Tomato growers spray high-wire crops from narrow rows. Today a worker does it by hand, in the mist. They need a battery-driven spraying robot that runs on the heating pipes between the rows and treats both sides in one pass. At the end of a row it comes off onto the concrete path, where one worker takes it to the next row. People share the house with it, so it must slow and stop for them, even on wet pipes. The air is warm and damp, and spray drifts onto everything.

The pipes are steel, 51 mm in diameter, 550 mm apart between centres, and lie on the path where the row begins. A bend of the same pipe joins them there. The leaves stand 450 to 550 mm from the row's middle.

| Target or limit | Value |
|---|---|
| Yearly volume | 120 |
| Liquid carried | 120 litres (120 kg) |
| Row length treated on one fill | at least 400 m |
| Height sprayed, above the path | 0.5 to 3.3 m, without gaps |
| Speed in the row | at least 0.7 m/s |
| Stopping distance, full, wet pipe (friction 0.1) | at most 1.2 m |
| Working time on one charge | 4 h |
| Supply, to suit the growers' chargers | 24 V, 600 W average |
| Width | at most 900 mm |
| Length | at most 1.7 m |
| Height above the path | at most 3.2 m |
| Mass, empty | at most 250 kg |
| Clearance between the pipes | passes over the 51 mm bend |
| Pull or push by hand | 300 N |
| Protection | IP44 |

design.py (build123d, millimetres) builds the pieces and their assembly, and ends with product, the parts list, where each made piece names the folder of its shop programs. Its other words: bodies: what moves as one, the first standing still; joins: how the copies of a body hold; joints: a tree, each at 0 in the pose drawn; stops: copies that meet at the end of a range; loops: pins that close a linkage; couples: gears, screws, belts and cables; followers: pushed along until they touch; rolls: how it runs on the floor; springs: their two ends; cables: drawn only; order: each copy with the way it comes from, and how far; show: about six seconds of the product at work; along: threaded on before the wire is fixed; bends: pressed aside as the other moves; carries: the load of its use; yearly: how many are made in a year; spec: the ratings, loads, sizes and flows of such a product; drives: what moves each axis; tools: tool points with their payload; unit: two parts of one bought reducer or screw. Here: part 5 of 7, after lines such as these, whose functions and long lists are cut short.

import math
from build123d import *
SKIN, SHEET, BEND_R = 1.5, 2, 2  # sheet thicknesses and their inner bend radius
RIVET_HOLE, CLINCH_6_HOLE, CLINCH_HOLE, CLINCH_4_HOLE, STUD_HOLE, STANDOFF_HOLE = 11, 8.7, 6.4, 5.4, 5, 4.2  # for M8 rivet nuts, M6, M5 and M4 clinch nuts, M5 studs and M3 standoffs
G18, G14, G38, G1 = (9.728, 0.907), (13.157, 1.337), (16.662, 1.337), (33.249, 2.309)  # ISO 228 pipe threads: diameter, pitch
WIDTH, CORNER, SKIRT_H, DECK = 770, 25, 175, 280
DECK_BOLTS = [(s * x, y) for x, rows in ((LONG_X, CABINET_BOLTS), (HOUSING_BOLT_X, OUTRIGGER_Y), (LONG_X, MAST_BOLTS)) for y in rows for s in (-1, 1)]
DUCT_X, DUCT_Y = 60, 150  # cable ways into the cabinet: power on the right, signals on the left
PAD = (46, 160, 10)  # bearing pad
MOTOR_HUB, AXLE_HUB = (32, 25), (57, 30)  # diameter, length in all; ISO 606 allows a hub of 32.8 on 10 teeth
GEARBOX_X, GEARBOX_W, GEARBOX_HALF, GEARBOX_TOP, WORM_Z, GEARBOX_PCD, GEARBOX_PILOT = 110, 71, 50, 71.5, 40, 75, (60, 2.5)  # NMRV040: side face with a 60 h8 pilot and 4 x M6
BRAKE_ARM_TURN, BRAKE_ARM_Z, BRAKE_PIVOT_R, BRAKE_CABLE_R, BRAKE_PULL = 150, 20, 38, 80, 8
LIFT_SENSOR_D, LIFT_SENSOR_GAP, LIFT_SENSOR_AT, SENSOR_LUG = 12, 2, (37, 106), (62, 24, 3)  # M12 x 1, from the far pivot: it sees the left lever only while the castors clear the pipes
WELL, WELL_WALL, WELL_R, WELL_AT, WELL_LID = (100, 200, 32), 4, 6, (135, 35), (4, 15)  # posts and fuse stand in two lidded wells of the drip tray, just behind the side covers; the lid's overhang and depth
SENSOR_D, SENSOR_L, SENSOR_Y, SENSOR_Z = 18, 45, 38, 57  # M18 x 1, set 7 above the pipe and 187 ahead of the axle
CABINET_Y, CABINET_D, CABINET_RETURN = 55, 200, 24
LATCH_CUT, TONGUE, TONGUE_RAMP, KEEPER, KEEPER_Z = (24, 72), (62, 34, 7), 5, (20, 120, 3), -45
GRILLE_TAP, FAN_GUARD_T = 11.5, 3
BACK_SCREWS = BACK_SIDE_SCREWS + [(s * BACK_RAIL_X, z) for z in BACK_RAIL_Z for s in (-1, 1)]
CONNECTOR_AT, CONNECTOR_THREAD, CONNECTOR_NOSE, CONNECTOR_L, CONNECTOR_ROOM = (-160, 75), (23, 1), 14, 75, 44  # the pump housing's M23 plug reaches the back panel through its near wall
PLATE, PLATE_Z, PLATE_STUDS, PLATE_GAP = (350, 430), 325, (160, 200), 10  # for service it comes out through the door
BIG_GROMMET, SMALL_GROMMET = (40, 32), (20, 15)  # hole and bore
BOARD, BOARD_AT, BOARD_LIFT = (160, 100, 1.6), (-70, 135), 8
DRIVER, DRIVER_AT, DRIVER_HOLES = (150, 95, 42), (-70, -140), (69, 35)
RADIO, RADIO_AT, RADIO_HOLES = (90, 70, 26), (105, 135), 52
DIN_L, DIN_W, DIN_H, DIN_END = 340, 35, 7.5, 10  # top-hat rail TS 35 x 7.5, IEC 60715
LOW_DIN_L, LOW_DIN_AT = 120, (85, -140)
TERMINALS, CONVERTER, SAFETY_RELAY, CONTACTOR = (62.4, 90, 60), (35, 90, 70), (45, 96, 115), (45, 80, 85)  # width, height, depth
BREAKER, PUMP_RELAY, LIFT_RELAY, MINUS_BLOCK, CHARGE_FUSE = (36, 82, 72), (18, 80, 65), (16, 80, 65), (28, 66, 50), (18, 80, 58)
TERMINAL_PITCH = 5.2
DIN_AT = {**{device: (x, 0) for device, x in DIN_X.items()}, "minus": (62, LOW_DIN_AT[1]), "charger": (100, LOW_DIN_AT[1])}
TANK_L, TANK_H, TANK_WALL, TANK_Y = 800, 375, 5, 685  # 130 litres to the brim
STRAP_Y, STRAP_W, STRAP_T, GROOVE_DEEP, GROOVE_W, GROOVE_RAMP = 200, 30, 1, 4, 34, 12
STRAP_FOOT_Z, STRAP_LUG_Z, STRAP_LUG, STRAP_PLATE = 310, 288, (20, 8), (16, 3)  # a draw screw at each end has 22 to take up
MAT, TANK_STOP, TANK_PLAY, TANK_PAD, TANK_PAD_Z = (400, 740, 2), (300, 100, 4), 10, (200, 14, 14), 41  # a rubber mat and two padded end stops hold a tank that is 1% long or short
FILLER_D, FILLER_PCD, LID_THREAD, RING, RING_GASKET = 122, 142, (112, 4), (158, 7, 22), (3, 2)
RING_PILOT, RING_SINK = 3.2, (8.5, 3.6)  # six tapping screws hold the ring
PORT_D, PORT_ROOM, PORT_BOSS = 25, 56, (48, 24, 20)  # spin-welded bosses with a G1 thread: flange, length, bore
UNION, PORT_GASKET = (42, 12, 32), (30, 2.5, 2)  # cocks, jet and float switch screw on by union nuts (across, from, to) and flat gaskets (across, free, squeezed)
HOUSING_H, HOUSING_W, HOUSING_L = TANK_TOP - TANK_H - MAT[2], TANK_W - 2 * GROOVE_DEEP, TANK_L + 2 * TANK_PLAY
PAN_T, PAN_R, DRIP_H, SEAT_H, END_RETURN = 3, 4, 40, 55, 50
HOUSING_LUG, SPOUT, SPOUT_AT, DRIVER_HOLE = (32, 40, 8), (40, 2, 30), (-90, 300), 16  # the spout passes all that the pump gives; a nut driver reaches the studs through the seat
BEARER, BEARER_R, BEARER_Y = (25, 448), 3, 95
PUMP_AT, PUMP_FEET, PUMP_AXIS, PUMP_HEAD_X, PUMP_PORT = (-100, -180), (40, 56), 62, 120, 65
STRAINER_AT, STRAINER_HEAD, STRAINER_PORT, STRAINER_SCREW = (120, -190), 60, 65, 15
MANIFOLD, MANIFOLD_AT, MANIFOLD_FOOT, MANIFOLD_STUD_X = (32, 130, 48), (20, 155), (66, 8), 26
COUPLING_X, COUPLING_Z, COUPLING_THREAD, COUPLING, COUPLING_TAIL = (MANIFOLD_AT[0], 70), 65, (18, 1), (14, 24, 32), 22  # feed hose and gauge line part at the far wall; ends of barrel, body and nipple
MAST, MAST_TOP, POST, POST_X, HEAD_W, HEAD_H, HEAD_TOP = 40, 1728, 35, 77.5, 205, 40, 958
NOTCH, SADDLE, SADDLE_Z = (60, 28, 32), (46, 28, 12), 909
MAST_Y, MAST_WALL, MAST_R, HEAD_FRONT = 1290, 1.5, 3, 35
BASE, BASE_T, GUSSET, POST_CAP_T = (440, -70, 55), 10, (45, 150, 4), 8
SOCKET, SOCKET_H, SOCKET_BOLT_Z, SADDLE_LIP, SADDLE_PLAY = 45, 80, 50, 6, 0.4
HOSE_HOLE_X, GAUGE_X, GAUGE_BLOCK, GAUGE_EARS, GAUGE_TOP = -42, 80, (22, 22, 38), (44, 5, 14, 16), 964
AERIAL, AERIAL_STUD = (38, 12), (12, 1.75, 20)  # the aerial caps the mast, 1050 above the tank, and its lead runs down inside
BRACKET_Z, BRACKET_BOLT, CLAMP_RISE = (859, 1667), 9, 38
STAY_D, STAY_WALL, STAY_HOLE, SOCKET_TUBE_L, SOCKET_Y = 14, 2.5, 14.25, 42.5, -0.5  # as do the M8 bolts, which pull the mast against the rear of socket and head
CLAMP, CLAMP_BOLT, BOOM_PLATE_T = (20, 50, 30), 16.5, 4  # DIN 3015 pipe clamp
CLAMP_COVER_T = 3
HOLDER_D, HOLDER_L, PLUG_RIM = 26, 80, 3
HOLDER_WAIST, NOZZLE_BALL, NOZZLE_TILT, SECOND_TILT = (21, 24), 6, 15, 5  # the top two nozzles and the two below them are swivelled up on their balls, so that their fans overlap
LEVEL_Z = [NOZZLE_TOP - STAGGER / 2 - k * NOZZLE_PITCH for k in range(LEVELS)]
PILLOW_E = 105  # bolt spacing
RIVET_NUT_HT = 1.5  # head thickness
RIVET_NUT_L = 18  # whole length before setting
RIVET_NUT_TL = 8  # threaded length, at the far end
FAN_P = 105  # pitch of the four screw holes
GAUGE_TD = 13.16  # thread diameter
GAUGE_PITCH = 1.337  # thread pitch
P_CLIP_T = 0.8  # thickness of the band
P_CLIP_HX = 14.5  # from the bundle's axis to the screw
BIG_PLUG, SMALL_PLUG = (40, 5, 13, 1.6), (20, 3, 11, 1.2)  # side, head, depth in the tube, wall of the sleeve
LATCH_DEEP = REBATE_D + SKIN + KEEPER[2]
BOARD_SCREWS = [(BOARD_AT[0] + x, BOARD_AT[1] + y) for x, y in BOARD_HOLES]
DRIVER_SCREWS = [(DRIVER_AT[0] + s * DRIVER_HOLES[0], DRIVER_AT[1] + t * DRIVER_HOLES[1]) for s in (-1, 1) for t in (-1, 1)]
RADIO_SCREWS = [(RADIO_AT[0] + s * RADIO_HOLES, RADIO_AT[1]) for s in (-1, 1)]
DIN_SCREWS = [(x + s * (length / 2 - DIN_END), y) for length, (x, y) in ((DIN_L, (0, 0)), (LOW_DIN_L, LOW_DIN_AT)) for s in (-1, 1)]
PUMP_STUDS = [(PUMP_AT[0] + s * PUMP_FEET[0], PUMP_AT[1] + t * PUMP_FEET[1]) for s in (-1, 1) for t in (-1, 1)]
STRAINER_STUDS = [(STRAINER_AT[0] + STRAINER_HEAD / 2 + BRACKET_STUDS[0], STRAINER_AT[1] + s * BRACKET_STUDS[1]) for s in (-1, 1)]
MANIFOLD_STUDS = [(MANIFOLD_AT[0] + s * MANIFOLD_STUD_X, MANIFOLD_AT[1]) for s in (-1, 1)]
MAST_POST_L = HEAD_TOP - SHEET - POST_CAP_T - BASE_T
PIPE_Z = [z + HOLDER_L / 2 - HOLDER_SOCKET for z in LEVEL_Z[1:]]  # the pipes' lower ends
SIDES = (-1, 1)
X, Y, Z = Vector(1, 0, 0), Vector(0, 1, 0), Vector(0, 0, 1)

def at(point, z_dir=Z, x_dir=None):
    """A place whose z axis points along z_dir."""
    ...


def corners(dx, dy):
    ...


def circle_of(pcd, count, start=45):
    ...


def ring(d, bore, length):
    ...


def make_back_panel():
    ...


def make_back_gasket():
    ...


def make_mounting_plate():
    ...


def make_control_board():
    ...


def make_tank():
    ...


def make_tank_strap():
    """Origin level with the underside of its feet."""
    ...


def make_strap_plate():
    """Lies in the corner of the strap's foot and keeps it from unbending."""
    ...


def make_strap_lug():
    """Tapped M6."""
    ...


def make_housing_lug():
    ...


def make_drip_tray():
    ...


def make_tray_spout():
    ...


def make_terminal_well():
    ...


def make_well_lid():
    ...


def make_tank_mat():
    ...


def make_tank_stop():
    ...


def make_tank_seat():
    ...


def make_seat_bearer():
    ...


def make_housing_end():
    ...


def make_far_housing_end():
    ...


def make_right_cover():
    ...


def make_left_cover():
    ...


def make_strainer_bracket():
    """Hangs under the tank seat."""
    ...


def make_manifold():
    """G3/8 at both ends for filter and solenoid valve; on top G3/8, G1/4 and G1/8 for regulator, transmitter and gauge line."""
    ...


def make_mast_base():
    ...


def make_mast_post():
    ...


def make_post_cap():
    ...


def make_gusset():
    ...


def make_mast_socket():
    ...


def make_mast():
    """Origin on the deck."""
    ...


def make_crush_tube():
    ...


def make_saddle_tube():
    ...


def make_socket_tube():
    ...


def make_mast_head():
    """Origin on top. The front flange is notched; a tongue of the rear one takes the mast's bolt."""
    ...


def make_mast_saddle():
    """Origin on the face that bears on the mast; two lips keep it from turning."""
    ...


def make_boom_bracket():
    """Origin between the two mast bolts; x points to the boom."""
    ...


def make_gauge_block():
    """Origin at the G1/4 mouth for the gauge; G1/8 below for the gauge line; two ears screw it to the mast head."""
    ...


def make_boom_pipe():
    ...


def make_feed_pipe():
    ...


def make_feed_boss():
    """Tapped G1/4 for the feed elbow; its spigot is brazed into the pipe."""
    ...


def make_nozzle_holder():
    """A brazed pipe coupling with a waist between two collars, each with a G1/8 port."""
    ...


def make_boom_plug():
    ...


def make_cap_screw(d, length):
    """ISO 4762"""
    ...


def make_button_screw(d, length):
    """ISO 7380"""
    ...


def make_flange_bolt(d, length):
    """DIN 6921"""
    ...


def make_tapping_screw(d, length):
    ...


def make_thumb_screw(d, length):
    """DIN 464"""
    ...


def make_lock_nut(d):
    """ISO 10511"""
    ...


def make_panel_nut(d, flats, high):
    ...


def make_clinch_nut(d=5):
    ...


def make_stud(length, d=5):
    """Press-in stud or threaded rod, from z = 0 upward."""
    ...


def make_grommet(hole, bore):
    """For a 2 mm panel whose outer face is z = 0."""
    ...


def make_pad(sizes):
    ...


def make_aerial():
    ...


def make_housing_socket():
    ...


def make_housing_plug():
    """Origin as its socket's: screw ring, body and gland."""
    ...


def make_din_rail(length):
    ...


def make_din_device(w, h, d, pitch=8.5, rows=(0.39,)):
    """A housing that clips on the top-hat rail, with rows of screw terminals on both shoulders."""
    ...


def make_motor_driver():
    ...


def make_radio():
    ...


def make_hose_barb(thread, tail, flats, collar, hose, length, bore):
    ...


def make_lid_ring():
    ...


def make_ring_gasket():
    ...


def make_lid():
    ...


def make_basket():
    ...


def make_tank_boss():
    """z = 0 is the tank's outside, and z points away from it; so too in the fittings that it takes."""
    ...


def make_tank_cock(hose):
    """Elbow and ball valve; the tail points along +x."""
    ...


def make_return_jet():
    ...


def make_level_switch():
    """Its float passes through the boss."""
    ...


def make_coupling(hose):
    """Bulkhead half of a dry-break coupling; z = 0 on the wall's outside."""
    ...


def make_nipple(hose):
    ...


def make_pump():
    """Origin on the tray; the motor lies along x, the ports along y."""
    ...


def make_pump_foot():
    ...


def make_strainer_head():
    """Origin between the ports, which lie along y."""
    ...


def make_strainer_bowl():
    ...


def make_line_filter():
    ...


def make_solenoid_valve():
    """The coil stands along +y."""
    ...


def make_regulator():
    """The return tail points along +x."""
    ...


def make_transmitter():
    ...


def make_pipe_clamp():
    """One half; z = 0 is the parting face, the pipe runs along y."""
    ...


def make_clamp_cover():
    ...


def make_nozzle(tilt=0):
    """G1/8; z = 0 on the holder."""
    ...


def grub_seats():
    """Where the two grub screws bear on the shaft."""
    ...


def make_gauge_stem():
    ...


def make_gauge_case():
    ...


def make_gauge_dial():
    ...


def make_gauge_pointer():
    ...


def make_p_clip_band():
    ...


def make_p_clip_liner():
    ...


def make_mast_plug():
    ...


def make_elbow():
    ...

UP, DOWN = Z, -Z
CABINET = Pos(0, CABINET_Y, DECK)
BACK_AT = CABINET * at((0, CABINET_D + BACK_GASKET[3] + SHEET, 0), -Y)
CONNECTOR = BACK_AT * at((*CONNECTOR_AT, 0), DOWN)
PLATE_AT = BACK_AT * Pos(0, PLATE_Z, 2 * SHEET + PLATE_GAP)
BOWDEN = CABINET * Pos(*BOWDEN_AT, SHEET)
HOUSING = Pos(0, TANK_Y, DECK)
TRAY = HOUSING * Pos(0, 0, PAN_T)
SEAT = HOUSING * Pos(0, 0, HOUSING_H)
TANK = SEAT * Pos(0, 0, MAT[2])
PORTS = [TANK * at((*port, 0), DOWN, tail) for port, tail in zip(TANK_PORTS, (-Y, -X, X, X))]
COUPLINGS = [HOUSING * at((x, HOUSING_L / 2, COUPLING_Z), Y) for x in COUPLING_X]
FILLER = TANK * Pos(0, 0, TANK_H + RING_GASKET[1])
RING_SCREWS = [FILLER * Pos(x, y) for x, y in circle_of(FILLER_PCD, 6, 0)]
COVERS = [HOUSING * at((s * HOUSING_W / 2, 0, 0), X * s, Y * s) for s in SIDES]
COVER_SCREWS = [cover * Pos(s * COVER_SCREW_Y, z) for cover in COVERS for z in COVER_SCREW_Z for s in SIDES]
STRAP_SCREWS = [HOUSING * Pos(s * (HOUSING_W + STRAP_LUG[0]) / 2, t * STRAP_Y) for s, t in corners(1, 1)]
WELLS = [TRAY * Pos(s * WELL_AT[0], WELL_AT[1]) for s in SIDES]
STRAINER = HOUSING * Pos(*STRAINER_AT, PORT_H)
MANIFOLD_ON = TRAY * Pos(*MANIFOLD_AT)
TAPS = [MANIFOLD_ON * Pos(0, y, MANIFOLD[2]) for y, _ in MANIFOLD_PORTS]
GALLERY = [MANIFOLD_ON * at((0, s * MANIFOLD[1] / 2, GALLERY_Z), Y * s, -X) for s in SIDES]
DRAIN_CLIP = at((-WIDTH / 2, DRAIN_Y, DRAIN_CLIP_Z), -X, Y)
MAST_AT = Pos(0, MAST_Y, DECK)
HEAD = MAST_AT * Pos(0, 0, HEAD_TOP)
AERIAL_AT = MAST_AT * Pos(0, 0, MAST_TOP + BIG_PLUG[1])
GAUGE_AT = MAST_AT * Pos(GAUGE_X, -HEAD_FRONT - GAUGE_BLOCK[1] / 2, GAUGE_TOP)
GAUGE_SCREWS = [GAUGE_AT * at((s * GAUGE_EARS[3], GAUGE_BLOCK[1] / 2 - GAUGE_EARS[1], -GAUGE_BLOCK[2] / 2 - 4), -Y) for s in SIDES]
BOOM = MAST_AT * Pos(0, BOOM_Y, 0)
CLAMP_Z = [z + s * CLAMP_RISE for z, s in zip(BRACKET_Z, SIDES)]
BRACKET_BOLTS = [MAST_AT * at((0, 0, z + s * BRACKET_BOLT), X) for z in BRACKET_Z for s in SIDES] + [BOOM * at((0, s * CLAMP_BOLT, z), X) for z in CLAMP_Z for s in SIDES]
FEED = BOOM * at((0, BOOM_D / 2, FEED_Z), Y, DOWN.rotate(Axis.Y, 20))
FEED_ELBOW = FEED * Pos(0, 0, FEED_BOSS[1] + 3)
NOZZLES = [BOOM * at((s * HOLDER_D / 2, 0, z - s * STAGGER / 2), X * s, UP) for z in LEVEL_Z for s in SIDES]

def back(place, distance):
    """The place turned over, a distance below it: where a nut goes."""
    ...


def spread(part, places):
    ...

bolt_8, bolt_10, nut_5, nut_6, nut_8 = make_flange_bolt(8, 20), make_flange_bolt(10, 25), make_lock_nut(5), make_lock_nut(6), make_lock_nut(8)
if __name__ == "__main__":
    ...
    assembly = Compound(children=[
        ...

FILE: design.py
        *spread(make_grommet(*BIG_GROMMET), [Pos(s * DUCT_X, DUCT_Y, DECK + SHEET) for s in SIDES]),  # Floor grommet
        *spread(make_grommet(*SMALL_GROMMET), [BOWDEN, MAST_AT]),  # Cable grommet
        *spread(bolt_8, [Pos(x, y, DECK + SHEET) for x, y in DECK_BOLTS[:4]]),  # Cabinet bolt
        *spread(make_clinch_nut(), [CABINET * at((x, CABINET_D - SKIN, z), -Y) for x, z in BACK_SCREWS]),  # Cabinet clinch nut
        BACK_AT * make_back_panel(),  # Back panel-1
        BACK_AT * Pos(0, 0, SHEET) * make_back_gasket(),  # Back gasket-1
        CONNECTOR * make_housing_socket(),  # Housing socket-1
        *spread(make_button_screw(5, 10), [back(BACK_AT * Pos(x, z), 0) for x, z in BACK_SCREWS]),  # Back screw
        *spread(make_stud(25), [BACK_AT * Pos(x, PLATE_Z + z) for x, z in corners(*PLATE_STUDS)]),  # Plate stud
        *spread(ring(10, 5.3, PLATE_GAP), [BACK_AT * Pos(x, PLATE_Z + z, SHEET) for x, z in corners(*PLATE_STUDS)]),  # Plate spacer
        *spread(nut_5, [PLATE_AT * Pos(x, z) for x, z in corners(*PLATE_STUDS)]),  # Plate nut
        # Electrics
        PLATE_AT * make_mounting_plate(),  # Mounting plate-1
        *spread(ring(STANDOFF_HOLE, 3, BOARD_LIFT + SHEET), [PLATE_AT * Pos(x, y, -SHEET) for x, y in BOARD_SCREWS]),  # Board standoff
        *spread(make_clinch_nut(4), [back(PLATE_AT * Pos(x, y), SHEET) for x, y in DRIVER_SCREWS + RADIO_SCREWS + DIN_SCREWS]),  # Plate clinch nut
        PLATE_AT * Pos(*BOARD_AT, BOARD_LIFT) * make_control_board(),  # Control board-1
        *spread(make_cap_screw(3, 8), [PLATE_AT * Pos(x, y, BOARD_LIFT + BOARD[2]) for x, y in BOARD_SCREWS]),  # Board screw
        PLATE_AT * Pos(*DRIVER_AT) * make_motor_driver(),  # Motor driver-1
        PLATE_AT * Pos(*RADIO_AT) * make_radio(),  # Wireless module-1
        PLATE_AT * make_din_rail(DIN_L),  # DIN rail-1
        PLATE_AT * Pos(*LOW_DIN_AT) * make_din_rail(LOW_DIN_L),  # Low DIN rail-1
        *spread(make_button_screw(4, 8), [PLATE_AT * Pos(x, y, z) for points, z in ((DRIVER_SCREWS + RADIO_SCREWS, 3), (DIN_SCREWS, 1)) for x, y in points]),  # Plate screw
        PLATE_AT * Pos(*DIN_AT["terminals"]) * make_din_device(*TERMINALS, TERMINAL_PITCH, (0.33, 0.39, 0.45)),  # Terminal block-1
        PLATE_AT * Pos(*DIN_AT["converter"]) * make_din_device(*CONVERTER),  # DC converter-1
        PLATE_AT * Pos(*DIN_AT["safety"]) * make_din_device(*SAFETY_RELAY),  # Safety relay-1
        PLATE_AT * Pos(*DIN_AT["contactor"]) * make_din_device(*CONTACTOR),  # Contactor-1
        PLATE_AT * Pos(*DIN_AT["breaker"]) * make_din_device(*BREAKER),  # Circuit breaker-1
        PLATE_AT * Pos(*DIN_AT["pump"]) * make_din_device(*PUMP_RELAY),  # Pump relay-1
        *spread(make_din_device(*LIFT_RELAY), [PLATE_AT * Pos(*DIN_AT[way]) for way in ("down", "up")]),  # Lift relay
        PLATE_AT * Pos(*DIN_AT["minus"]) * make_din_device(*MINUS_BLOCK),  # Minus block-1
        PLATE_AT * Pos(*DIN_AT["charger"]) * make_din_device(*CHARGE_FUSE),  # Charging fuse-1
        # Pump housing and plumbing
        HOUSING * make_drip_tray(),  # Drip tray-1
        HOUSING * Pos(*SPOUT_AT, -SPOUT[2]) * make_tray_spout(),  # Tray spout-1
        *spread(make_terminal_well(), WELLS),  # Terminal well
        *spread(make_well_lid(), [well * Pos(0, 0, WELL[2] + SHEET) for well in WELLS]),  # Well lid
        *spread(make_housing_lug(), [Pos(x, y, DECK) for x, y in DECK_BOLTS[4:8]]),  # Housing lug
        SEAT * make_tank_seat(),  # Tank seat-1
        SEAT * make_tank_mat(),  # Tank mat-1
        *spread(make_tank_stop(), [SEAT * at((0, s * HOUSING_L / 2, 0), Y * s) for s in SIDES]),  # Tank stop
        *spread(make_pad(TANK_PAD), [SEAT * at((0, s * HOUSING_L / 2, TANK_PAD_Z), Y * -s) for s in SIDES]),  # Tank pad
        *spread(make_seat_bearer(), [SEAT * Pos(0, s * BEARER_Y, -PAN_T - BEARER[0] / 2) for s in SIDES]),  # Seat bearer
        HOUSING * Pos(0, -HOUSING_L / 2) * make_housing_end(),  # Housing end-1
        HOUSING * Rot(0, 0, 180) * Pos(0, -HOUSING_L / 2) * make_far_housing_end(),  # Far housing end-1
        CONNECTOR * make_housing_plug(),  # Housing plug-1
        COUPLINGS[0] * make_coupling(8),  # Feed coupling-1
        COUPLINGS[0] * make_nipple(8),  # Feed nipple-1
        COUPLINGS[1] * make_coupling(4),  # Gauge coupling-1
        COUPLINGS[1] * make_nipple(4),  # Gauge nipple-1
        *spread(make_panel_nut(COUPLING_THREAD[0], 24, 4), [back(place, SHEET) for place in COUPLINGS]),  # Coupling nut
        *spread(make_flange_bolt(8, 30), [Pos(x, y, DECK + HOUSING_LUG[2]) for x, y in DECK_BOLTS[4:8]]),  # Housing bolt
        *spread(make_clinch_nut(), [back(place, PAN_T) for place in COVER_SCREWS]),  # Housing clinch nut

        COVERS[0] * make_left_cover(),  # Left cover-1
        COVERS[1] * make_right_cover(),  # Right cover-1
        *spread(make_thumb_screw(5, 10), [place * Pos(0, 0, SHEET) for place in COVER_SCREWS]),  # Cover screw
        *spread(make_stud(30), [HOUSING * Pos(x, y) for x, y in PUMP_STUDS]),  # Pump stud
        *spread(make_stud(20), [HOUSING * Pos(x, y) for x, y in MANIFOLD_STUDS]),  # Tray stud
        *spread(make_stud(15), [SEAT * at((x, y, 0), DOWN) for x, y in STRAINER_STUDS]),  # Seat stud
        *spread(nut_5, [TRAY * Pos(x, y, z) for points, z in ((PUMP_STUDS, 18), (MANIFOLD_STUDS, MANIFOLD_FOOT[1])) for x, y in points] + [back(SEAT * Pos(x, y), 2 * PAN_T) for x, y in STRAINER_STUDS]),  # Stud nut
        TRAY * Pos(*PUMP_AT) * make_pump(),  # Pump-1
        *spread(make_pump_foot(), [TRAY * Pos(x, y) for x, y in PUMP_STUDS]),  # Pump foot
        SEAT * Pos(STRAINER_AT[0] + STRAINER_HEAD / 2, STRAINER_AT[1], -PAN_T) * make_strainer_bracket(),  # Strainer bracket-1
        STRAINER * make_strainer_head(),  # Strainer head-1
        STRAINER * Pos(0, 0, -22) * make_strainer_bowl(),  # Strainer bowl-1
        *spread(make_cap_screw(5, 16), [STRAINER * at((STRAINER_HEAD / 2 + PAN_T, s * STRAINER_SCREW, 0), X) for s in SIDES]),  # Strainer screw
        MANIFOLD_ON * make_manifold(),  # Manifold-1
        GALLERY[0] * make_line_filter(),  # Pressure filter-1
        GALLERY[1] * make_solenoid_valve(),  # Solenoid valve-1
        TAPS[0] * Rot(0, 0, 180) * make_regulator(),  # Regulator-1
        TAPS[1] * make_transmitter(),  # Pressure transmitter-1
        *spread(make_hose_barb(G18[0], 7, 14, 5, 4, 14, 2.5), [TAPS[2], back(GAUGE_AT, GAUGE_BLOCK[2])]),  # Gauge line barb
        DRAIN_CLIP * make_p_clip_band(),  # Hose clip-1
        DRAIN_CLIP * make_p_clip_liner(),  # Hose clip liner-1
        DRAIN_CLIP * Pos(P_CLIP_HX, 0, 2 * P_CLIP_T + 0.2) * make_button_screw(5, 12),  # Clip screw-1
        back(DRAIN_CLIP * Pos(P_CLIP_HX, 0), SKIN) * nut_5,  # Clip nut-1
        # Tank
        TANK * make_tank(),  # Tank-1
        *spread(make_tank_boss(), PORTS),  # Tank boss
        *spread(ring(PORT_GASKET[0], PORT_BOSS[2], PORT_GASKET[1]), [port * Pos(0, 0, PORT_BOSS[1]) for port in PORTS]),  # Port gasket
        PORTS[0] * make_tank_cock(19),  # Outlet cock-1
        PORTS[1] * make_tank_cock(10),  # Drain cock-1
        PORTS[2] * make_return_jet(),  # Return jet-1
        PORTS[3] * make_level_switch(),  # Level switch-1
        FILLER * make_lid_ring(),  # Lid ring-1
        TANK * Pos(0, 0, TANK_H) * make_ring_gasket(),  # Ring gasket-1
        *spread(make_tapping_screw(4.2, 16), [place * Pos(0, 0, RING[1] - RING_SINK[1]) for place in RING_SCREWS]),  # Ring screw
        FILLER * Pos(0, 0, -14) * make_basket(),  # Filling basket-1
        FILLER * make_lid(),  # Tank lid-1
        *spread(make_tank_strap(), [HOUSING * Pos(0, s * STRAP_Y, STRAP_FOOT_Z) for s in SIDES]),  # Tank strap
        *spread(make_strap_lug(), [place * Pos(0, 0, STRAP_LUG_Z - STRAP_LUG[1]) for place in STRAP_SCREWS]),  # Strap lug
        *spread(make_strap_plate(), [place * Pos(0, 0, STRAP_FOOT_Z + STRAP_T) for place in STRAP_SCREWS]),  # Strap plate
        *spread(make_cap_screw(6, 40), [place * Pos(0, 0, STRAP_FOOT_Z + STRAP_T + STRAP_PLATE[1]) for place in STRAP_SCREWS]),  # Strap screw
        # Mast
        MAST_AT * make_mast_base(),  # Mast base-1
        *spread(make_mast_post(), [MAST_AT * Pos(s * POST_X, 0, BASE_T + MAST_POST_L / 2) for s in SIDES]),  # Mast post
        *spread(make_post_cap(), [MAST_AT * Pos(s * POST_X, 0, BASE_T + MAST_POST_L) for s in SIDES]),  # Post cap
        *spread(make_gusset(), [MAST_AT * at((s * POST_X, -POST / 2, BASE_T), -X, -Y) for s in SIDES]),  # Gusset
        MAST_AT * Pos(0, SOCKET_Y, BASE_T + SOCKET_H / 2) * make_mast_socket(),  # Mast socket-1
        *spread(make_flange_bolt(8, 30), [Pos(x, y, DECK + BASE_T) for x, y in DECK_BOLTS[8:]]),  # Base bolt
        HEAD * make_mast_head(),  # Mast head-1
        HEAD * Pos(HOSE_HOLE_X, 0) * make_grommet(*SMALL_GROMMET),  # Hose grommet-1
        *spread(make_button_screw(8, 12), [HEAD * Pos(s * POST_X, 0) for s in SIDES]),  # Head screw
        MAST_AT * make_mast(),  # Mast-1
        MAST_AT * Pos(0, 0, MAST_TOP) * make_mast_plug(),  # Mast plug-1
        AERIAL_AT * make_aerial(),  # Aerial-1
        *spread(make_mast_saddle(), [MAST_AT * at((0, s * MAST / 2, SADDLE_Z), Y * -s) for s in SIDES]),  # Mast saddle
        MAST_AT * at((0, -MAST / 2 - SADDLE[2], SADDLE_Z), -Y) * make_cap_screw(8, 80),  # Saddle bolt-1
        MAST_AT * at((0, MAST / 2 - MAST_WALL, SADDLE_Z), -Y) * make_saddle_tube(),  # Saddle tube-1
        MAST_AT * at((0, MAST / 2 - MAST_WALL, SOCKET_BOLT_Z), -Y) * make_socket_tube(),  # Socket tube-1
        MAST_AT * at((0, MAST / 2 - MAST_WALL - SOCKET_TUBE_L, SOCKET_BOLT_Z), -Y) * make_cap_screw(8, 60),  # Socket bolt-1
        *spread(nut_8, [MAST_AT * at((0, y, z), Y) for y, z in ((MAST / 2 + SADDLE[2] + SHEET, SADDLE_Z), (SOCKET_Y + SOCKET / 2, SOCKET_BOLT_Z))]),  # Mast nut
        GAUGE_AT * make_gauge_block(),  # Gauge block-1
        *spread(make_cap_screw(4, 14), GAUGE_SCREWS),  # Gauge screw
        *spread(make_lock_nut(4), [back(place, GAUGE_EARS[1] + SHEET) for place in GAUGE_SCREWS]),  # Gauge nut
        GAUGE_AT * make_gauge_stem(),  # Gauge stem-1
        GAUGE_AT * make_gauge_case(),  # Gauge case-1
        GAUGE_AT * make_gauge_dial(),  # Gauge dial-1
        GAUGE_AT * make_gauge_pointer(),  # Gauge pointer-1
        # Boom
        *spread(make_boom_bracket(), [MAST_AT * at(((MAST + BOOM_PLATE_T) / 2, 0, z), X * s, Y) for z, s in zip(BRACKET_Z, SIDES)]),  # Boom bracket
        *spread(make_crush_tube(), [place * Pos(0, 0, MAST_WALL - MAST / 2) for place in BRACKET_BOLTS[:4]]),  # Crush tube
        *spread(make_pipe_clamp(), [BOOM * at((0, 0, z), X * s) for z in CLAMP_Z for s in SIDES]),  # Pipe clamp
        *spread(make_clamp_cover(), [BOOM * at((-CLAMP[0], 0, z), -X) for z in CLAMP_Z]),  # Clamp cover
        *spread(make_button_screw(6, 55), [back(place, MAST / 2 + CLAMP_COVER_T * (k >= 4)) for k, place in enumerate(BRACKET_BOLTS)]),  # Bracket bolt
        *spread(nut_6, [place * Pos(0, 0, MAST / 2 + BOOM_PLATE_T) for place in BRACKET_BOLTS]),  # Bracket nut
        *spread(make_nozzle_holder(), [BOOM * Pos(0, 0, z) for z in LEVEL_Z]),  # Nozzle holder
        *spread(make_boom_pipe(), [BOOM * Pos(0, 0, z) for z in PIPE_Z[:2] + PIPE_Z[3:]]),  # Boom pipe
        BOOM * Pos(0, 0, PIPE_Z[2]) * make_feed_pipe(),  # Feed pipe-1
        FEED * make_feed_boss(),  # Feed boss-1
        FEED_ELBOW * make_elbow(),  # Feed elbow-1
        *spread(make_boom_plug(), [BOOM * at((0, 0, LEVEL_Z[0] + HOLDER_L / 2), UP), BOOM * at((0, 0, LEVEL_Z[-1] - HOLDER_L / 2), DOWN)]),  # Boom plug
        *spread(make_nozzle(NOZZLE_TILT), NOZZLES[:2]),  # Top nozzle
        *spread(make_nozzle(SECOND_TILT), NOZZLES[2:4]),  # Second nozzle
        *spread(make_nozzle(), NOZZLES[4:]),  # Nozzle
    ])


# ---- Pieces

S235, DC01, STAINLESS, AL_SHEET, AL_BAR, BRASS, ACETAL = "mild steel S235", "steel DC01", "stainless steel 304", "aluminium 5052-H32", "aluminium 6061-T6", "brass C360", "acetal (POM)"
BLACK, YELLOW, ZINC = "#1b1c1e paint", "#f0b00a paint", "zinc steel"


def made(material, finish, *names, **more):
    return {name: {"folder": name.lower().replace(" ", "_"), "material": material, "finish": finish, **more} for name in names}


def bought(name, material, finish, grams, *threads, **more):
    return {"bought": name, "material": material, "finish": finish, "grams": grams, **({"threads": list(threads)} if threads else {}), **more}


def standard(size, *names):
    return {name: {"bought": size} for name in names}


def male(d, pitch, z0, z1):
    return {"male": True, "d": d, "pitch": pitch, "from": [0, 0, z0], "to": [0, 0, z1]}


def female(d, pitch, depth, place=Location()):
    """A thread that goes down from its place."""
    return {"male": False, "d": d, "pitch": pitch, "from": xyz(place), "to": xyz(place * Pos(0, 0, -depth))}


def xyz(place):
    return [round(v, 4) for v in (place.position if isinstance(place, Location) else Vector(place))]


def copies(name, *numbers):
    """Names of copies; two numbers with an ellipsis between them stand for the run from one to the other."""
    if ... in numbers:
        numbers = range(numbers[0], numbers[-1] + 1)
    return [f"{name}-{n}" for n in numbers]


def ones(*names, n=1):
    return [f"{name}-{n}" for name in names]


def flange_bolt(d, length, pitch, grams):
    return bought(f"hex flange bolt M{d} x {length}, class 8.8, zinc plated, DIN 6921, with locking patch", ZINC, ZINC, grams, male(d, pitch, -2 * pitch, -length))


def grommet(sizes, grams):
    return bought(f"rubber grommet for a {sizes[0]} mm hole, {sizes[0]} x {sizes[1]}, 1.5 to 2 mm panel", "rubber", "black rubber", grams, flexible=True)  # packed with sealing putty round the cables; drawn open


PILLOW_BLOCK = "UCP205 housed ball bearing for a 25 shaft, locked by two M6 grub screws"
GEARMOTOR = "worm gearbox NMRV040 15:1, output shaft 18, with DC motor 24 V 370 W 3000 rpm IP65, spring brake 2 N m with hand release, and safety encoder 100 ppr HTL"
CASTOR = "swivel castor with notched crown, polyurethane 75 x 32, height 100, plate 80 x 80, 150 kg"
DIRECTION_LOCK = "bolt-on direction lock for a plate 80 x 80, plunger 6, stroke 8, with its own detent"
LIFTER = "linear actuator 24 V 5 A, 6000 N, stroke 110, 5 mm/s, self-locking, with limit switches, IP65"
POSITION_SWITCH = "position switch with roller plunger, 2 NC with positive opening to IEC 60947-5-1, IP67, with potted lead"
DOOR_STAY = "sliding door stay for cabinets, 268 to 412 between its eyes"
RELEASE_UNIT = "quarter-turn control for a Bowden cable, stroke 8, with its own detent and 2 NC contacts with positive opening, 22 mm panel barrel, IP65"
TOUCHSCREEN = "7-inch touch panel 24 V 7 W, RS-485, IP65 front"
FLUSH_LATCH = "flush cabinet latch MS603 with pop-out grip, quarter turn, with its own detent"
START, KEY_SWITCH, SELECTOR = "push button 22 mm, green, 2 NO, IP65", "key switch 22 mm, 2 NO, 10 A, IP65", "selector switch 22 mm, 2 positions, 1 NO, IP65"
STOP = "emergency stop button 22 mm, twist release, 2 NC, IP65"
COOLER = "axial fan 120 x 120 x 25 with brushless motor, 24 V 4 W, 135 m3/h"
PUMP = "diaphragm pump 24 V 300 W, 15 l/min at 5 bar, with pressure switch and rubber feet"
SUCTION_STRAINER = "suction strainer 50 mesh, 19 mm hose tails, clear bowl"
HOSE_CLIP = "P-clip 15 mm, band 12 wide, rubber-lined steel, M5"
TANK_LID = "vented tank lid 165 with screw ring and filling basket"
GAUGE = "pressure gauge 50, 0 to 10 bar, G1/4 below"
FEED_COUPLING, GAUGE_COUPLING = (f"dry-break quick coupling with nipple, bulkhead M18 x 1, 8 bar, FKM seals, {hose} mm hose tails" for hose in (8, 4))
BARREL_THREAD = male(22, 1, 0, -16)
BULKHEAD_THREAD = male(*COUPLING_THREAD, 0, -COUPLING[0])
UNION_THREAD = female(*G1, PORT_BOSS[1] + PORT_GASKET[2] - UNION[1], at((0, 0, UNION[1]), DOWN))

pieces = {
    # Made
    **made(S235, BLACK, "Long tube", "End tube", "Cross tube", "Tray bearer", "Outrigger", "Bearing post", "Pivot plate", "Actuator lug", "Sensor lug", "Motor plate", "Skirt rail"),
    **made(S235, BLACK, "Bearing pad", threads=[female(10, 1.5, PAD[2], Pos(0, s * PILLOW_E / 2, PAD[2])) for s in SIDES]),
    **made(S235, BLACK, "Jack lug", "Scanner bracket", "Hinge plate", "Stay bracket", "Stay lug"),
    **made(DC01, BLACK, "Deck", "Near skirt", "Far skirt", "Side panel", "Chain guard", "Chain pan", "Battery tray"),
    **made("steel C45", "bright steel", "Drive axle", "Idler axle"),
    **made(S235, ZINC, "Drive roller", "Floor disc", "Wheel spacer", "Drive sleeve", "Sprocket spacer", "Idler sleeve", "Axle cap", "Battery clamp", "Tie bar", "Motor slide"),
    **made(DC01, ZINC, "Switch bracket"),
    **made("rubber NR", "black rubber", "Tyre"),
    **made("PA6", "black plastic", "Idler wheel"),
    **made("structural steel S355", BLACK, "Hanger", "Rocker tube", "Crank", "Castor pad"),
    **made(STAINLESS, "stainless steel", "Pivot pin", "Striker", "Bumper spring", "Tank strap", "Strap plate", "Mast", "Mast head", "Crush tube", "Saddle tube", "Socket tube", "Boom bracket", "Boom pipe", "Feed pipe"),
    **made(ACETAL, "black plastic", "Guide block", "Hinge spacer"),
    **made(AL_BAR, BLACK, "Mast saddle"),
    **made(DC01, YELLOW, "Bumper face", "Bumper rib"),
    **made(STAINLESS, "stainless steel", "Guide pin"),
    **made("rubber EPDM", "#e0a008 rubber", "Bumper patch"),
    **made("rubber EPDM", "black rubber", "Tank mat"),
    **made(DC01, BLACK, "Cabinet shell", "Cabinet roof", "Cabinet floor", "Door rebate", "Latch keeper", "Door", "Back rail", "Back panel"),
    **made("foam", "black foam", "Door gasket", "Back gasket"),
    **made("galvanised steel DX51D", ZINC, "Mounting plate"),
    **made("FR4", "green plastic", "Control board"),
    **made(AL_BAR, "#ecebe6 paint", "Handle tube", "Handle end"),
    **made(AL_BAR, "#f0601a paint", "Handle support"),
    **made(AL_SHEET, BLACK, "Drip tray", "Tank seat", "Tank stop", "Housing end", "Far housing end", "Left cover", "Right cover", "Well lid", "Housing lug", "Strap lug"),
    **made("aluminium 6063-T6", BLACK, "Seat bearer", "Terminal well", "Tray spout"),
    **made(AL_SHEET, "aluminium", "Strainer bracket"),
    **made("HDPE", "#e8b818 plastic", "Tank"),
    **made(S235, BLACK, "Mast base", "Mast post", "Post cap", "Gusset", "Mast socket"),
    **made(BRASS, "brass", "Manifold", "Gauge block", "Nozzle holder", "Boom plug", "Feed boss"),
    # Fasteners: stainless on tank, mast and boom. Screws without a lock nut or patch get thread locker, pipe threads get sealant; neither is drawn
    **standard("ISO4762 M8x20", "Disc screw"),
    **standard("ISO4762 M8x30", "Jack screw"),
    **standard("ISO4762 M8x12", "Castor screw"),
    **standard("ISO4762 M8x60", "Socket bolt"),
    **standard("ISO4762 M8x80", "Saddle bolt"),
    **standard("ISO4762 M6x45", "Striker screw"),
    **standard("ISO4762 M6x40", "Strap screw"),
    **standard("ISO4762 M6x16", "Gearbox screw"),
    **standard("ISO4762 M6x12", "Handle screw"),
    **standard("ISO4762 M5x16", "Strainer screw"),
    **standard("ISO4762 M4x25", "Switch screw"),
    **standard("ISO4762 M4x14", "Gauge screw"),
    **standard("ISO4762 M4x12", "Switch bracket screw"),
    **standard("ISO4762 M4x10", "Scanner screw"),
    **standard("ISO4762 M3x8", "Board screw"),
    **standard("ISO7380 M8x12", "Head screw"),
    **standard("ISO7380 M6x55", "Bracket bolt"),
    **standard("ISO7380 M5x16", "Block screw"),
    **standard("ISO7380 M5x12", "Clip screw", "Latch screw"),
    **standard("ISO7380 M5x10", "Back screw", "Side screw", "Pan screw"),
    **standard("ISO7380 M4x40", "Fan screw"),
    **standard("ISO7380 M4x10", "Grille screw"),
    **standard("ISO7380 M4x8", "Plate screw"),
    **standard("ISO4026 M6x6", "Grub screw", "Motor sprocket screw"),
    **standard("ISO4026 M6x16", "Axle sprocket screw"),
    **standard("ISO10511 M8", "Pin nut", "Mast nut"),
    **standard("ISO10511 M6", "Clamp nut", "Bracket nut"),
    **standard("ISO10511 M5", "Plate nut", "Stud nut", "Clip nut"),
    **standard("ISO10511 M4", "Gauge nut"),
    **standard("ROD M6x230", "Clamp rod"),
    **standard("TAPPING 4.2x16", "Ring screw"),
    **standard("CLINCH M6", "Tray clinch nut", "Slide clinch nut"),
    **standard("CLINCH M5", "Cabinet clinch nut", "Housing clinch nut", "Skirt clinch nut", "Guard clinch nut"),
    **standard("CLINCH M4", "Plate clinch nut", "Scanner clinch nut", "Switch clinch nut"),
    **standard("STUD M5x15", "Seat stud"),
    **standard("STUD M5x20", "Tray stud"),
    **standard("STUD M5x25", "Plate stud"),
    **standard("STUD M5x30", "Pump stud"),
    **standard("STANDOFF M3x10", "Board standoff"),
    **dict.fromkeys(("Bearing bolt", "Axle bolt"), flange_bolt(10, 25, 1.5, 30.1)),
    **dict.fromkeys(("Guard bolt", "Tray bolt", "Cabinet bolt"), flange_bolt(8, 20, 1.25, 17.1)),
    "Housing bolt": {**flange_bolt(8, 30, 1.25, 21), "finish": "blackened steel"},
    "Base bolt": flange_bolt(8, 30, 1.25, 21),
    "Cover screw": bought("knurled thumb screw M5 x 10, with collar, head 20 x 11.5, DIN 464", STAINLESS, "blackened steel", 15.4, male(5, 0.8, 0, -10)),
    "Slide bolt": flange_bolt(6, 16, 1, 7.8),
    "Rivet nut": bought("blind rivet nut M8, flat head, sheet 0.5-3, steel", ZINC, ZINC, 6.73, female(8, 1.25, RIVET_NUT_TL, Pos(0, 0, RIVET_NUT_HT - RIVET_NUT_L + RIVET_NUT_TL))),  # drawn as it is before setting
    "Tie pin": bought("shoulder screw 10 x 16, M8, ISO 7379, 12.9", "alloy steel", "blackened steel", 24.1, male(8, 1.25, 0, -13)),
    "Actuator pin": bought("shoulder screw 10 x 30, M8, ISO 7379, 12.9", "alloy steel", "blackened steel", 32.7, male(8, 1.25, 0, -13)),
    **dict.fromkeys(("Hinge screw", "Stay screw"), bought("shoulder screw 5 x 8, M4, 12.9", "alloy steel", "blackened steel", 3.7, male(4, 0.7, 0, -8))),
    "Wheel key": bought("parallel key DIN6885 A 8 x 7 x 50, steel C45", "steel C45", "bright steel", 21.2),
    "Sprocket key": bought("parallel key DIN6885 A 8 x 7 x 25, steel C45", "steel C45", "bright steel", 10.2),
    "Motor key": bought("parallel key DIN6885 A 6 x 6 x 20, steel C45", "steel C45", "bright steel", 5.3),
    "Tie washer": bought("thrust washer 10.2 x 18 x 1.5, plastic", "filled pa6 with solid lubricant", "dark grey plastic", 0.35),
    "Circlip": bought("shaft circlip DIN 471 20 x 1.2, groove 19 x 1.3", "spring steel", "blackened spring steel", 1.3, flexible=True),
    "Plate spacer": bought("spacer 10 x 5.3 x 10, nylon", "PA6", "white plastic", 0.65),
    **dict.fromkeys(("Sensor nut", "Coupling nut"), bought("lock nut M18 x 1, nickel-plated brass", "brass", "chrome", 8, female(18, 1, 4, Pos(0, 0, 4)))),
    "Lift sensor nut": bought("lock nut M12 x 1, nickel-plated brass", "brass", "chrome", 4.5, female(LIFT_SENSOR_D, 1, 4, Pos(0, 0, 4))),
    "Panel nut": bought("ring nut M22 x 1 for panel devices", "PA6", "black plastic", 1, female(22, 1, 4, Pos(0, 0, 4))),
    "Cable clip": bought("push-in cable clip for a 6.5 hole, nylon", "PA6", "black plastic", 1),
    "Floor grommet": grommet(BIG_GROMMET, 6.9),
    **dict.fromkeys(("Hose grommet", "Cable grommet"), grommet(SMALL_GROMMET, 1.6)),
    "Frame plug": bought("tube end plug or cap, plug for tube 40 x 40 x 1-2.5", "polyethylene", "black plastic", 9),
    "Mast plug": bought("threaded tube end plug M12, for tube 40 x 40 x 1-2.5", "PA6", "light grey plastic", 17, female(*AERIAL_STUD[:2], BIG_PLUG[1] + BIG_PLUG[2], Pos(0, 0, BIG_PLUG[1]))),
    "Rail plug": bought("tube end plug or cap, plug for tube 20 x 20 x 1-2", "polyethylene", "black plastic", 1.8),
    "Pipe clamp": bought("pipe clamp half DIN 3015 for 22 pipe, polypropylene", "PP", "black plastic", 20),
    "Clamp cover": bought("cover plate DIN 3015 for a 22 pipe clamp", STAINLESS, "stainless steel", 32),
    "Hose clip": bought(HOSE_CLIP, ZINC, ZINC, 6.6),
    "Hose clip liner": bought(HOSE_CLIP, "rubber", "black rubber", 1.6, flexible=True),
    # Running gear
    "Pillow block": bought(PILLOW_BLOCK, "cast iron", "green paint", 610),
    "Bearing outer ring": bought(PILLOW_BLOCK, "bearing steel 100Cr6 with rubber seals", "bright steel", 105),
    "Bearing inner ring": bought(PILLOW_BLOCK, "bearing steel 100Cr6", "bright steel", 86, *[female(6, 1, 4, seat * Pos(0, 0, 4.2)) for seat in grub_seats()]),
    "Worm gearbox": bought(GEARMOTOR, "aluminium A380", "#2c5aa0 paint", 1400, *[female(6, 1, 12, at((0, y, z), X)) for y, z in circle_of(GEARBOX_PCD, 4)]),
    "Worm wheel": bought(GEARMOTOR, "steel and bronze", "bright steel", 850),
    "Motor stator": bought(GEARMOTOR, "steel and ferrite", "black paint", 2700),
    "Motor rotor": bought(GEARMOTOR, "steel and copper", "bright steel", 2200),
    "Motor brake": bought(GEARMOTOR, "steel", ZINC, 750),
    "Brake lever": bought(GEARMOTOR, "steel", ZINC, 13),
    "Brake release": bought(RELEASE_UNIT, "PA6", "black plastic", 30, BARREL_THREAD),
    "Release handle": bought(RELEASE_UNIT, "PA6 on a steel rod", "black plastic", 22),
    "Motor encoder": bought(GEARMOTOR, "pbt", "black plastic", 45),
    "Motor cover": bought(GEARMOTOR, "aluminium A380", "black paint", 110),
    "Motor sprocket": bought("sprocket 10B-1, 10 teeth, bore 18, keyway 6", "steel C45", "blackened steel", 162, female(6, 1, 7, at((0, MOTOR_HUB[0] / 2, MOTOR_HUB[1] / 2), Y))),
    "Axle sprocket": bought("sprocket 10B-1, 15 teeth, bore 25, keyway 8", "steel C45", "blackened steel", 602, female(6, 1, 16, at((0, AXLE_HUB[0] / 2, AXLE_HUB[1] / 2), Y))),
    "Chain": bought("roller chain 10B-1, lube-free with sintered bushes, nickel-plated, 28 pitches, with connecting link", "steel", "bright steel", 420),
    "Rocker bush": bought("flanged plain bush 20 x 23 x 21.5, flange 30, plastic", "filled pa6 with solid lubricant", "dark grey plastic", 3.79),
    "Castor plate": bought(CASTOR, ZINC, ZINC, 210),
    "Castor fork": bought(CASTOR, ZINC, ZINC, 220),
    "Castor wheel": bought(CASTOR, "rubber", "black rubber", 154),
    "Direction lock": bought(DIRECTION_LOCK, ZINC, ZINC, 80),
    "Lock pin": bought(DIRECTION_LOCK, "PA6 on a steel rod", "red plastic", 12),
    "Lift actuator": bought(LIFTER, "aluminium", "dark grey paint", 1700),
    "Actuator rod": bought(LIFTER, "stainless steel", "stainless steel", 600),
    # Electrics
    "Battery": bought("LiFePO4 battery 12.8 V 150 Ah, 306 x 173 x 226, with 100 A protection circuit (BMS), thermistors and carrying strap", "LiFePO4 cells in ABS", "dark grey plastic", 14500),  # its terminal screws and insulating boots are not drawn
    "Battery pad": bought("self-adhesive foam pad 120 x 20 x 6", "foam", "black foam", 2),
    "Battery spacer": bought("self-adhesive foam block 120 x 40 x 16", "foam", "black foam", 9),
    "Tank pad": bought("self-adhesive foam pad 200 x 14 x 14, closed-cell EPDM", "foam", "black foam", 5),
    "Battery fuse": bought("battery terminal fuse holder with clamp and fuse 80 A", "PA6", "red plastic", 80),
    "Battery isolator": bought("battery isolator switch 100 A, 22 mm panel barrel, IP65", "PA6", "black plastic", 70, BARREL_THREAD),
    "Charging socket": bought("charging socket 24 V 20 A, two touch-proof sleeve contacts, 22 mm panel barrel, IP65", "PA6", "black plastic", 30, BARREL_THREAD),
    "Socket cap": bought("sealing cap for a 30 mm socket", "rubber EPDM", "black rubber", 5),
    "Bumper switch": bought(POSITION_SWITCH, "zinc and pbt", "black plastic", 70),
    "Switch plunger": bought(POSITION_SWITCH, "stainless steel", "stainless steel", 19),
    "Rail sensor": bought("inductive sensor M18 x 1, short body, 24 V PNP, range 12, IP67", "brass", "black paint", 45, male(SENSOR_D, 1, 1, SENSOR_L - 6)),
    "Lift sensor": bought("inductive sensor M12 x 1, flush, 24 V PNP, range 4, IP67", "brass", "black paint", 25, male(LIFT_SENSOR_D, 1, 1, SENSOR_L - 6)),
    "Scanner": bought("safety laser scanner, type 3 to IEC 61496, 24 V 6 W, range 5 m, 60 ms, two OSSD outputs, IP65", "aluminium and PC", "black plastic", 800),
    "Touchscreen": bought(TOUCHSCREEN, "ABS", "#26282b plastic", 600),
    "Display": bought(TOUCHSCREEN, "glass", "#7d7566 glass", 65),
    "Screen clamp": bought("screw clamp clip for a panel unit", ZINC, ZINC, 6),
    "Start switch": bought(START, "PA6", "chrome", 28, BARREL_THREAD),
    "Start button": bought(START, "PC", "#1f9a4a plastic", 5),
    "Key switch": bought(KEY_SWITCH, "PA6", "chrome", 35, BARREL_THREAD),
    "Key": bought(KEY_SWITCH, "brass", "black plastic", 15),
    "Mode switch": bought(SELECTOR, "PA6", "chrome", 28, BARREL_THREAD),
    "Mode knob": bought(SELECTOR, "PA6", "black plastic", 6),
    "Emergency stop": bought(STOP, "PA6", "chrome", 32, BARREL_THREAD),
    "Emergency stop head": bought(STOP, "PA6", "#d0201c plastic", 14),
    "Battery meter": bought("battery meter 24 V, IP65 front, snap-in, cut-out 46 x 26", "ABS", "black plastic", 25),
    "Filter grille": bought("filter grille 150 x 150 with mat, for a 120 fan, IP54", "ABS", "black plastic", 130, *[female(4, 0.7, GRILLE_TAP, at((x, y, 0), DOWN)) for x, y in corners(FAN_P / 2, FAN_P / 2)]),
    "Fan guard": bought("finger guard for a 120 fan, steel", ZINC, ZINC, 38),
    "Fan frame": bought(COOLER, "pbt, glass-filled", "black plastic", 101.5),
    "Fan rotor": bought(COOLER, "pbt, glass-filled, on a steel ring magnet", "dark grey plastic", 70),
    "Motor driver": bought("PWM driver for DC motors, 24 V 30 A, 60 A peak, with current limit, ramps, and creep unless its FAST input is high", "aluminium", "aluminium", 600),
    "Wireless module": bought("wireless RS-485 module 24 V 2 W", "ABS", "dark grey plastic", 130),
    "Aerial": bought("puck aerial 38 x 12 with 4.5 m of low-loss coaxial lead, M12 stud, IP67", "ASA", "white plastic", 25, male(*AERIAL_STUD[:2], 0, -AERIAL_STUD[2])),
    "Housing socket": bought("circular connector M23, panel socket, 4 x 28 A and 4 x 8 A, 22 mm panel barrel, IP67", "brass and PA6", "chrome", 55, BARREL_THREAD, male(*CONNECTOR_THREAD, 4, CONNECTOR_NOSE)),
    "Housing plug": bought("circular connector M23, plug with screw ring and four-hole gland, 4 x 28 A and 4 x 8 A, IP67", "brass and PA6", "chrome", 110, female(*CONNECTOR_THREAD, CONNECTOR_NOSE - 5, at((0, 0, 5), DOWN))),
    "DIN rail": bought("top-hat rail TS 35 x 7.5, 340 long", ZINC, ZINC, 118),
    "Low DIN rail": bought("top-hat rail TS 35 x 7.5, 120 long", ZINC, ZINC, 42),
    "Terminal block": bought("terminal block for DIN rail, 12 three-level terminals 5.2 wide, 36 ways, 2.5 mm2, 20 A", "PA6", "grey plastic", 220),
    "Minus block": bought("distribution block for DIN rail, one pole, 80 A, 6 ways to 16 mm2", "PA6", "blue plastic", 75),
    "Charging fuse": bought("fuse holder for DIN rail with fuse 10 x 38, 25 A", "PA6", "white plastic", 60),
    "DC converter": bought("DC converter for DIN rail, 18-36 V in, 24 V 4 A out", "PC", "grey plastic", 230),
    "Safety relay": bought("configurable safety relay 24 V, 20 inputs, speed and direction monitor, 4 outputs and a delayed 8 A contact, manual reset, for DIN rail", "PC", "yellow plastic", 330),
    "Contactor": bought("DC contactor 24 V coil, 63 A, for DIN rail", "PA6", "dark grey plastic", 380),
    "Circuit breaker": bought("DC circuit breaker 50 A with 6 A control pole, for DIN rail", "PA6", "white plastic", 230),
    "Pump relay": bought("relay 24 V coil, 20 A, with 15 A fuse, for DIN rail", "PA6", "blue plastic", 90),
    "Lift relay": bought("changeover relay 24 V coil, 16 A, with 10 A fuse, for DIN rail", "PA6", "blue plastic", 75),
    "Latch housing": bought(FLUSH_LATCH, "zinc", "chrome", 130),
    "Latch clamp": bought("rear retaining clip for a flush latch", ZINC, ZINC, 45),
    "Latch barrel": bought(FLUSH_LATCH, "zinc", "chrome", 35, female(5, 0.8, 14, back(Location(), LATCH_DEEP + TONGUE[2]))),
    "Latch tongue": bought("latch cam 62 long, ramped, square hole 8", "zinc", ZINC, 75),
    "Latch washer": bought("washer 5.3 x 15 x 1.2, ISO 7093", ZINC, ZINC, 1.5),
    "Stay track": bought(DOOR_STAY, ZINC, ZINC, 58),
    "Stay arm": bought(DOOR_STAY, ZINC, ZINC, 85),
    # Liquid
    "Pump": bought(PUMP, "steel and PP", "black plastic", 4200),
    "Pump foot": bought(PUMP, "rubber", "black rubber", 5.5),
    "Strainer head": bought(SUCTION_STRAINER, "PP", "black plastic", 160, *[female(5, 0.8, 15, at((STRAINER_HEAD / 2, s * STRAINER_SCREW, 0), X)) for s in SIDES]),
    "Strainer bowl": bought(SUCTION_STRAINER, "PC", "clear", 55),
    "Pressure filter": bought("line filter 80 mesh, 10 bar, G3/8 to 13 mm hose", "PP", "black plastic", 70, male(*G38, 0, -12)),
    "Solenoid valve": bought("solenoid valve 24 V 10 W, normally closed, 10 bar, G3/8 to 8 mm hose", "stainless steel", "stainless steel", 420, male(*G38, 0, -12)),
    "Regulator": bought("pressure relief regulator 1 to 8 bar, G3/8, 10 mm return", "PP", "red plastic", 110, male(*G38, 0, -9)),
    "Pressure transmitter": bought("pressure transmitter 0 to 10 bar, 24 V, 0-10 V, G1/4", "stainless steel", "stainless steel", 75, male(*G14, 0, -9)),
    "Gauge line barb": bought("hose barb fitting G1/8, hose 4 mm, straight, brass", "brass", "brass", 11.8, male(*G18, 0, -7)),
    "Feed coupling": bought(FEED_COUPLING, "PP", "black plastic", 12, BULKHEAD_THREAD),
    "Feed nipple": bought(FEED_COUPLING, "PP", "black plastic", 4),
    "Gauge coupling": bought(GAUGE_COUPLING, "PP", "black plastic", 12, BULKHEAD_THREAD),
    "Gauge nipple": bought(GAUGE_COUPLING, "PP", "black plastic", 4),
    "Tank boss": bought("spin-weld tank boss, male G1, bore 20", "HDPE", "black plastic", 18, male(*G1, 7, PORT_BOSS[1])),
    "Port gasket": bought("flat gasket for a G1 union, 30 x 20 x 2.5, FKM", "rubber FKM", "black rubber", 1.8),
    "Outlet cock": bought("elbow ball valve with G1 union nut, 19 mm hose", "PP", "black plastic", 85, UNION_THREAD),
    "Drain cock": bought("elbow ball valve with G1 union nut, 10 mm hose", "PP", "black plastic", 85, UNION_THREAD),
    "Return jet": bought("agitator jet with G1 union nut, 10 mm hose", "PP", "black plastic", 24, UNION_THREAD),
    "Level switch": bought("float switch 24 V 0.5 A, float 18, with G1 union nut", "PP", "white plastic", 26, UNION_THREAD),
    "Lid ring": bought(TANK_LID, "PP", "#d0201c plastic", 95, female(*LID_THREAD, RING[1] + 14, Pos(0, 0, RING[1]))),
    "Ring gasket": bought("lid ring gasket 158 x 122 x 3, closed-cell EPDM foam", "foam", "black foam", 4),
    "Filling basket": bought("filling basket 110 x 150 for a tank lid", "PP", "white plastic", 75),
    "Tank lid": bought(TANK_LID, "PP", "#d0201c plastic", 140, male(*LID_THREAD, RING[1] - 1, -8)),
    "Gauge stem": bought(GAUGE, "brass", "brass", 34, male(GAUGE_TD, GAUGE_PITCH, 0, -11)),
    "Gauge case": bought(GAUGE, S235, "chrome", 59),
    "Gauge dial": bought(GAUGE, "aluminium", "white paint", 2.4),
    "Gauge pointer": bought(GAUGE, "aluminium", "black paint", 0.23),
    "Feed elbow": bought("elbow hose barb fitting R1/4, hose 8 mm, brass", "brass", "brass", 34.9, {**male(*G14, 0, -11), "taper": "1:16"}),
    **dict.fromkeys(("Nozzle", "Top nozzle", "Second nozzle"), bought("swivel spray nozzle G1/8, 80 degrees, 0.9 l/min at 3 bar, with anti-drip valve and filter", "acetal", "#2a2622 plastic", 8, male(*G18, 0, -6))),  # each is drawn as it is set
}


# ---- What moves

def axle_set(first):
    return [name for piece in ("Bearing inner ring", "Wheel key", "Wheel spacer", "Axle cap", "Axle bolt") for name in copies(piece, first, first + 1)] + copies("Grub screw", 2 * first - 1, ..., 2 * first + 2)


def rocker_set(n):
    pairs = [name for piece in ("Crank", "Castor pad", "Rocker bush", "Castor plate") for name in copies(piece, 2 * n - 1, 2 * n)]
    return ones("Rocker tube", "Tie pin", "Tie washer", "Pin nut", n=n) + pairs + copies("Castor screw", 8 * n - 7, ..., 8 * n)


def bumper_set(n):
    return copies("Bumper face", n) + [name for piece in ("Bumper rib", "Bumper patch", "Guide pin", "Striker", "Striker screw") for name in copies(piece, 2 * n - 1, 2 * n)]


NEAR_FAR = ("near", "far")

bodies = {
    "frame": ["Long tube-1"],
    "drive axle": ones("Drive axle", "Drive sleeve", "Sprocket spacer", "Sprocket key", "Axle sprocket", "Axle sprocket screw") + axle_set(1) + copies("Disc screw", 1, ..., 8) + [name for n in (1, 2) for name in ones("Drive roller", "Floor disc", "Tyre", n=n)],
    "idler axle": ones("Idler axle", "Idler sleeve") + axle_set(3) + copies("Idler wheel", 1, 2),
    "worm wheel": ones("Worm wheel", "Motor key", "Motor sprocket", "Motor sprocket screw"),
    "motor rotor": ["Motor rotor-1"],
    "brake lever": ["Brake lever-1"],
    "brake release": ["Release handle-1"],
    "near rocker": rocker_set(1) + ["Actuator pin-1", "Pin nut-3"],
    "far rocker": rocker_set(2) + copies("Direction lock", 1, 2),
    "tie bar": ["Tie bar-1"],
    "actuator": ["Lift actuator-1"],
    "actuator rod": ["Actuator rod-1"],
    **{f"swivel {n}": copies("Castor fork", n) for n in range(1, 5)},
    **{f"castor {n}": copies("Castor wheel", n) for n in range(1, 5)},
    **{f"lock {n + 2}": copies("Lock pin", n) for n in (1, 2)},
    **{f"plunger {n}": copies("Switch plunger", n) for n in range(1, 5)},
    "near bumper": bumper_set(1),
    "far bumper": bumper_set(2),
    "door": ones("Door", "Touchscreen", "Display", "Latch housing", "Latch clamp", "Stay lug") + ["Stay screw-2"] + copies("Screen clamp", 1, ..., 4),
    "stay track": ["Stay track-1"],
    "stay arm": ["Stay arm-1"],
    "latch": ones("Latch barrel", "Latch tongue", "Latch washer", "Latch screw"),
    "fan rotor": ["Fan rotor-1"],
    "tank lid": ["Tank lid-1"],
    "pointer": ["Gauge pointer-1"],
}


def z_of(place):
    return (place * Pos(0, 0, 1)).position - place.position


def x_of(place):
    return (place * Pos(1, 0, 0)).position - place.position


def joint(name, kind, on, place, axis, moves=None, **more):
    return {"name": name, "type": kind, "on": on, "moves": moves or name, "at": xyz(place), "axis": xyz(axis), **more}


BRAKE_TURN = round(math.degrees(BRAKE_PULL / (BRAKE_CABLE_R - BRAKE_PIVOT_R)))
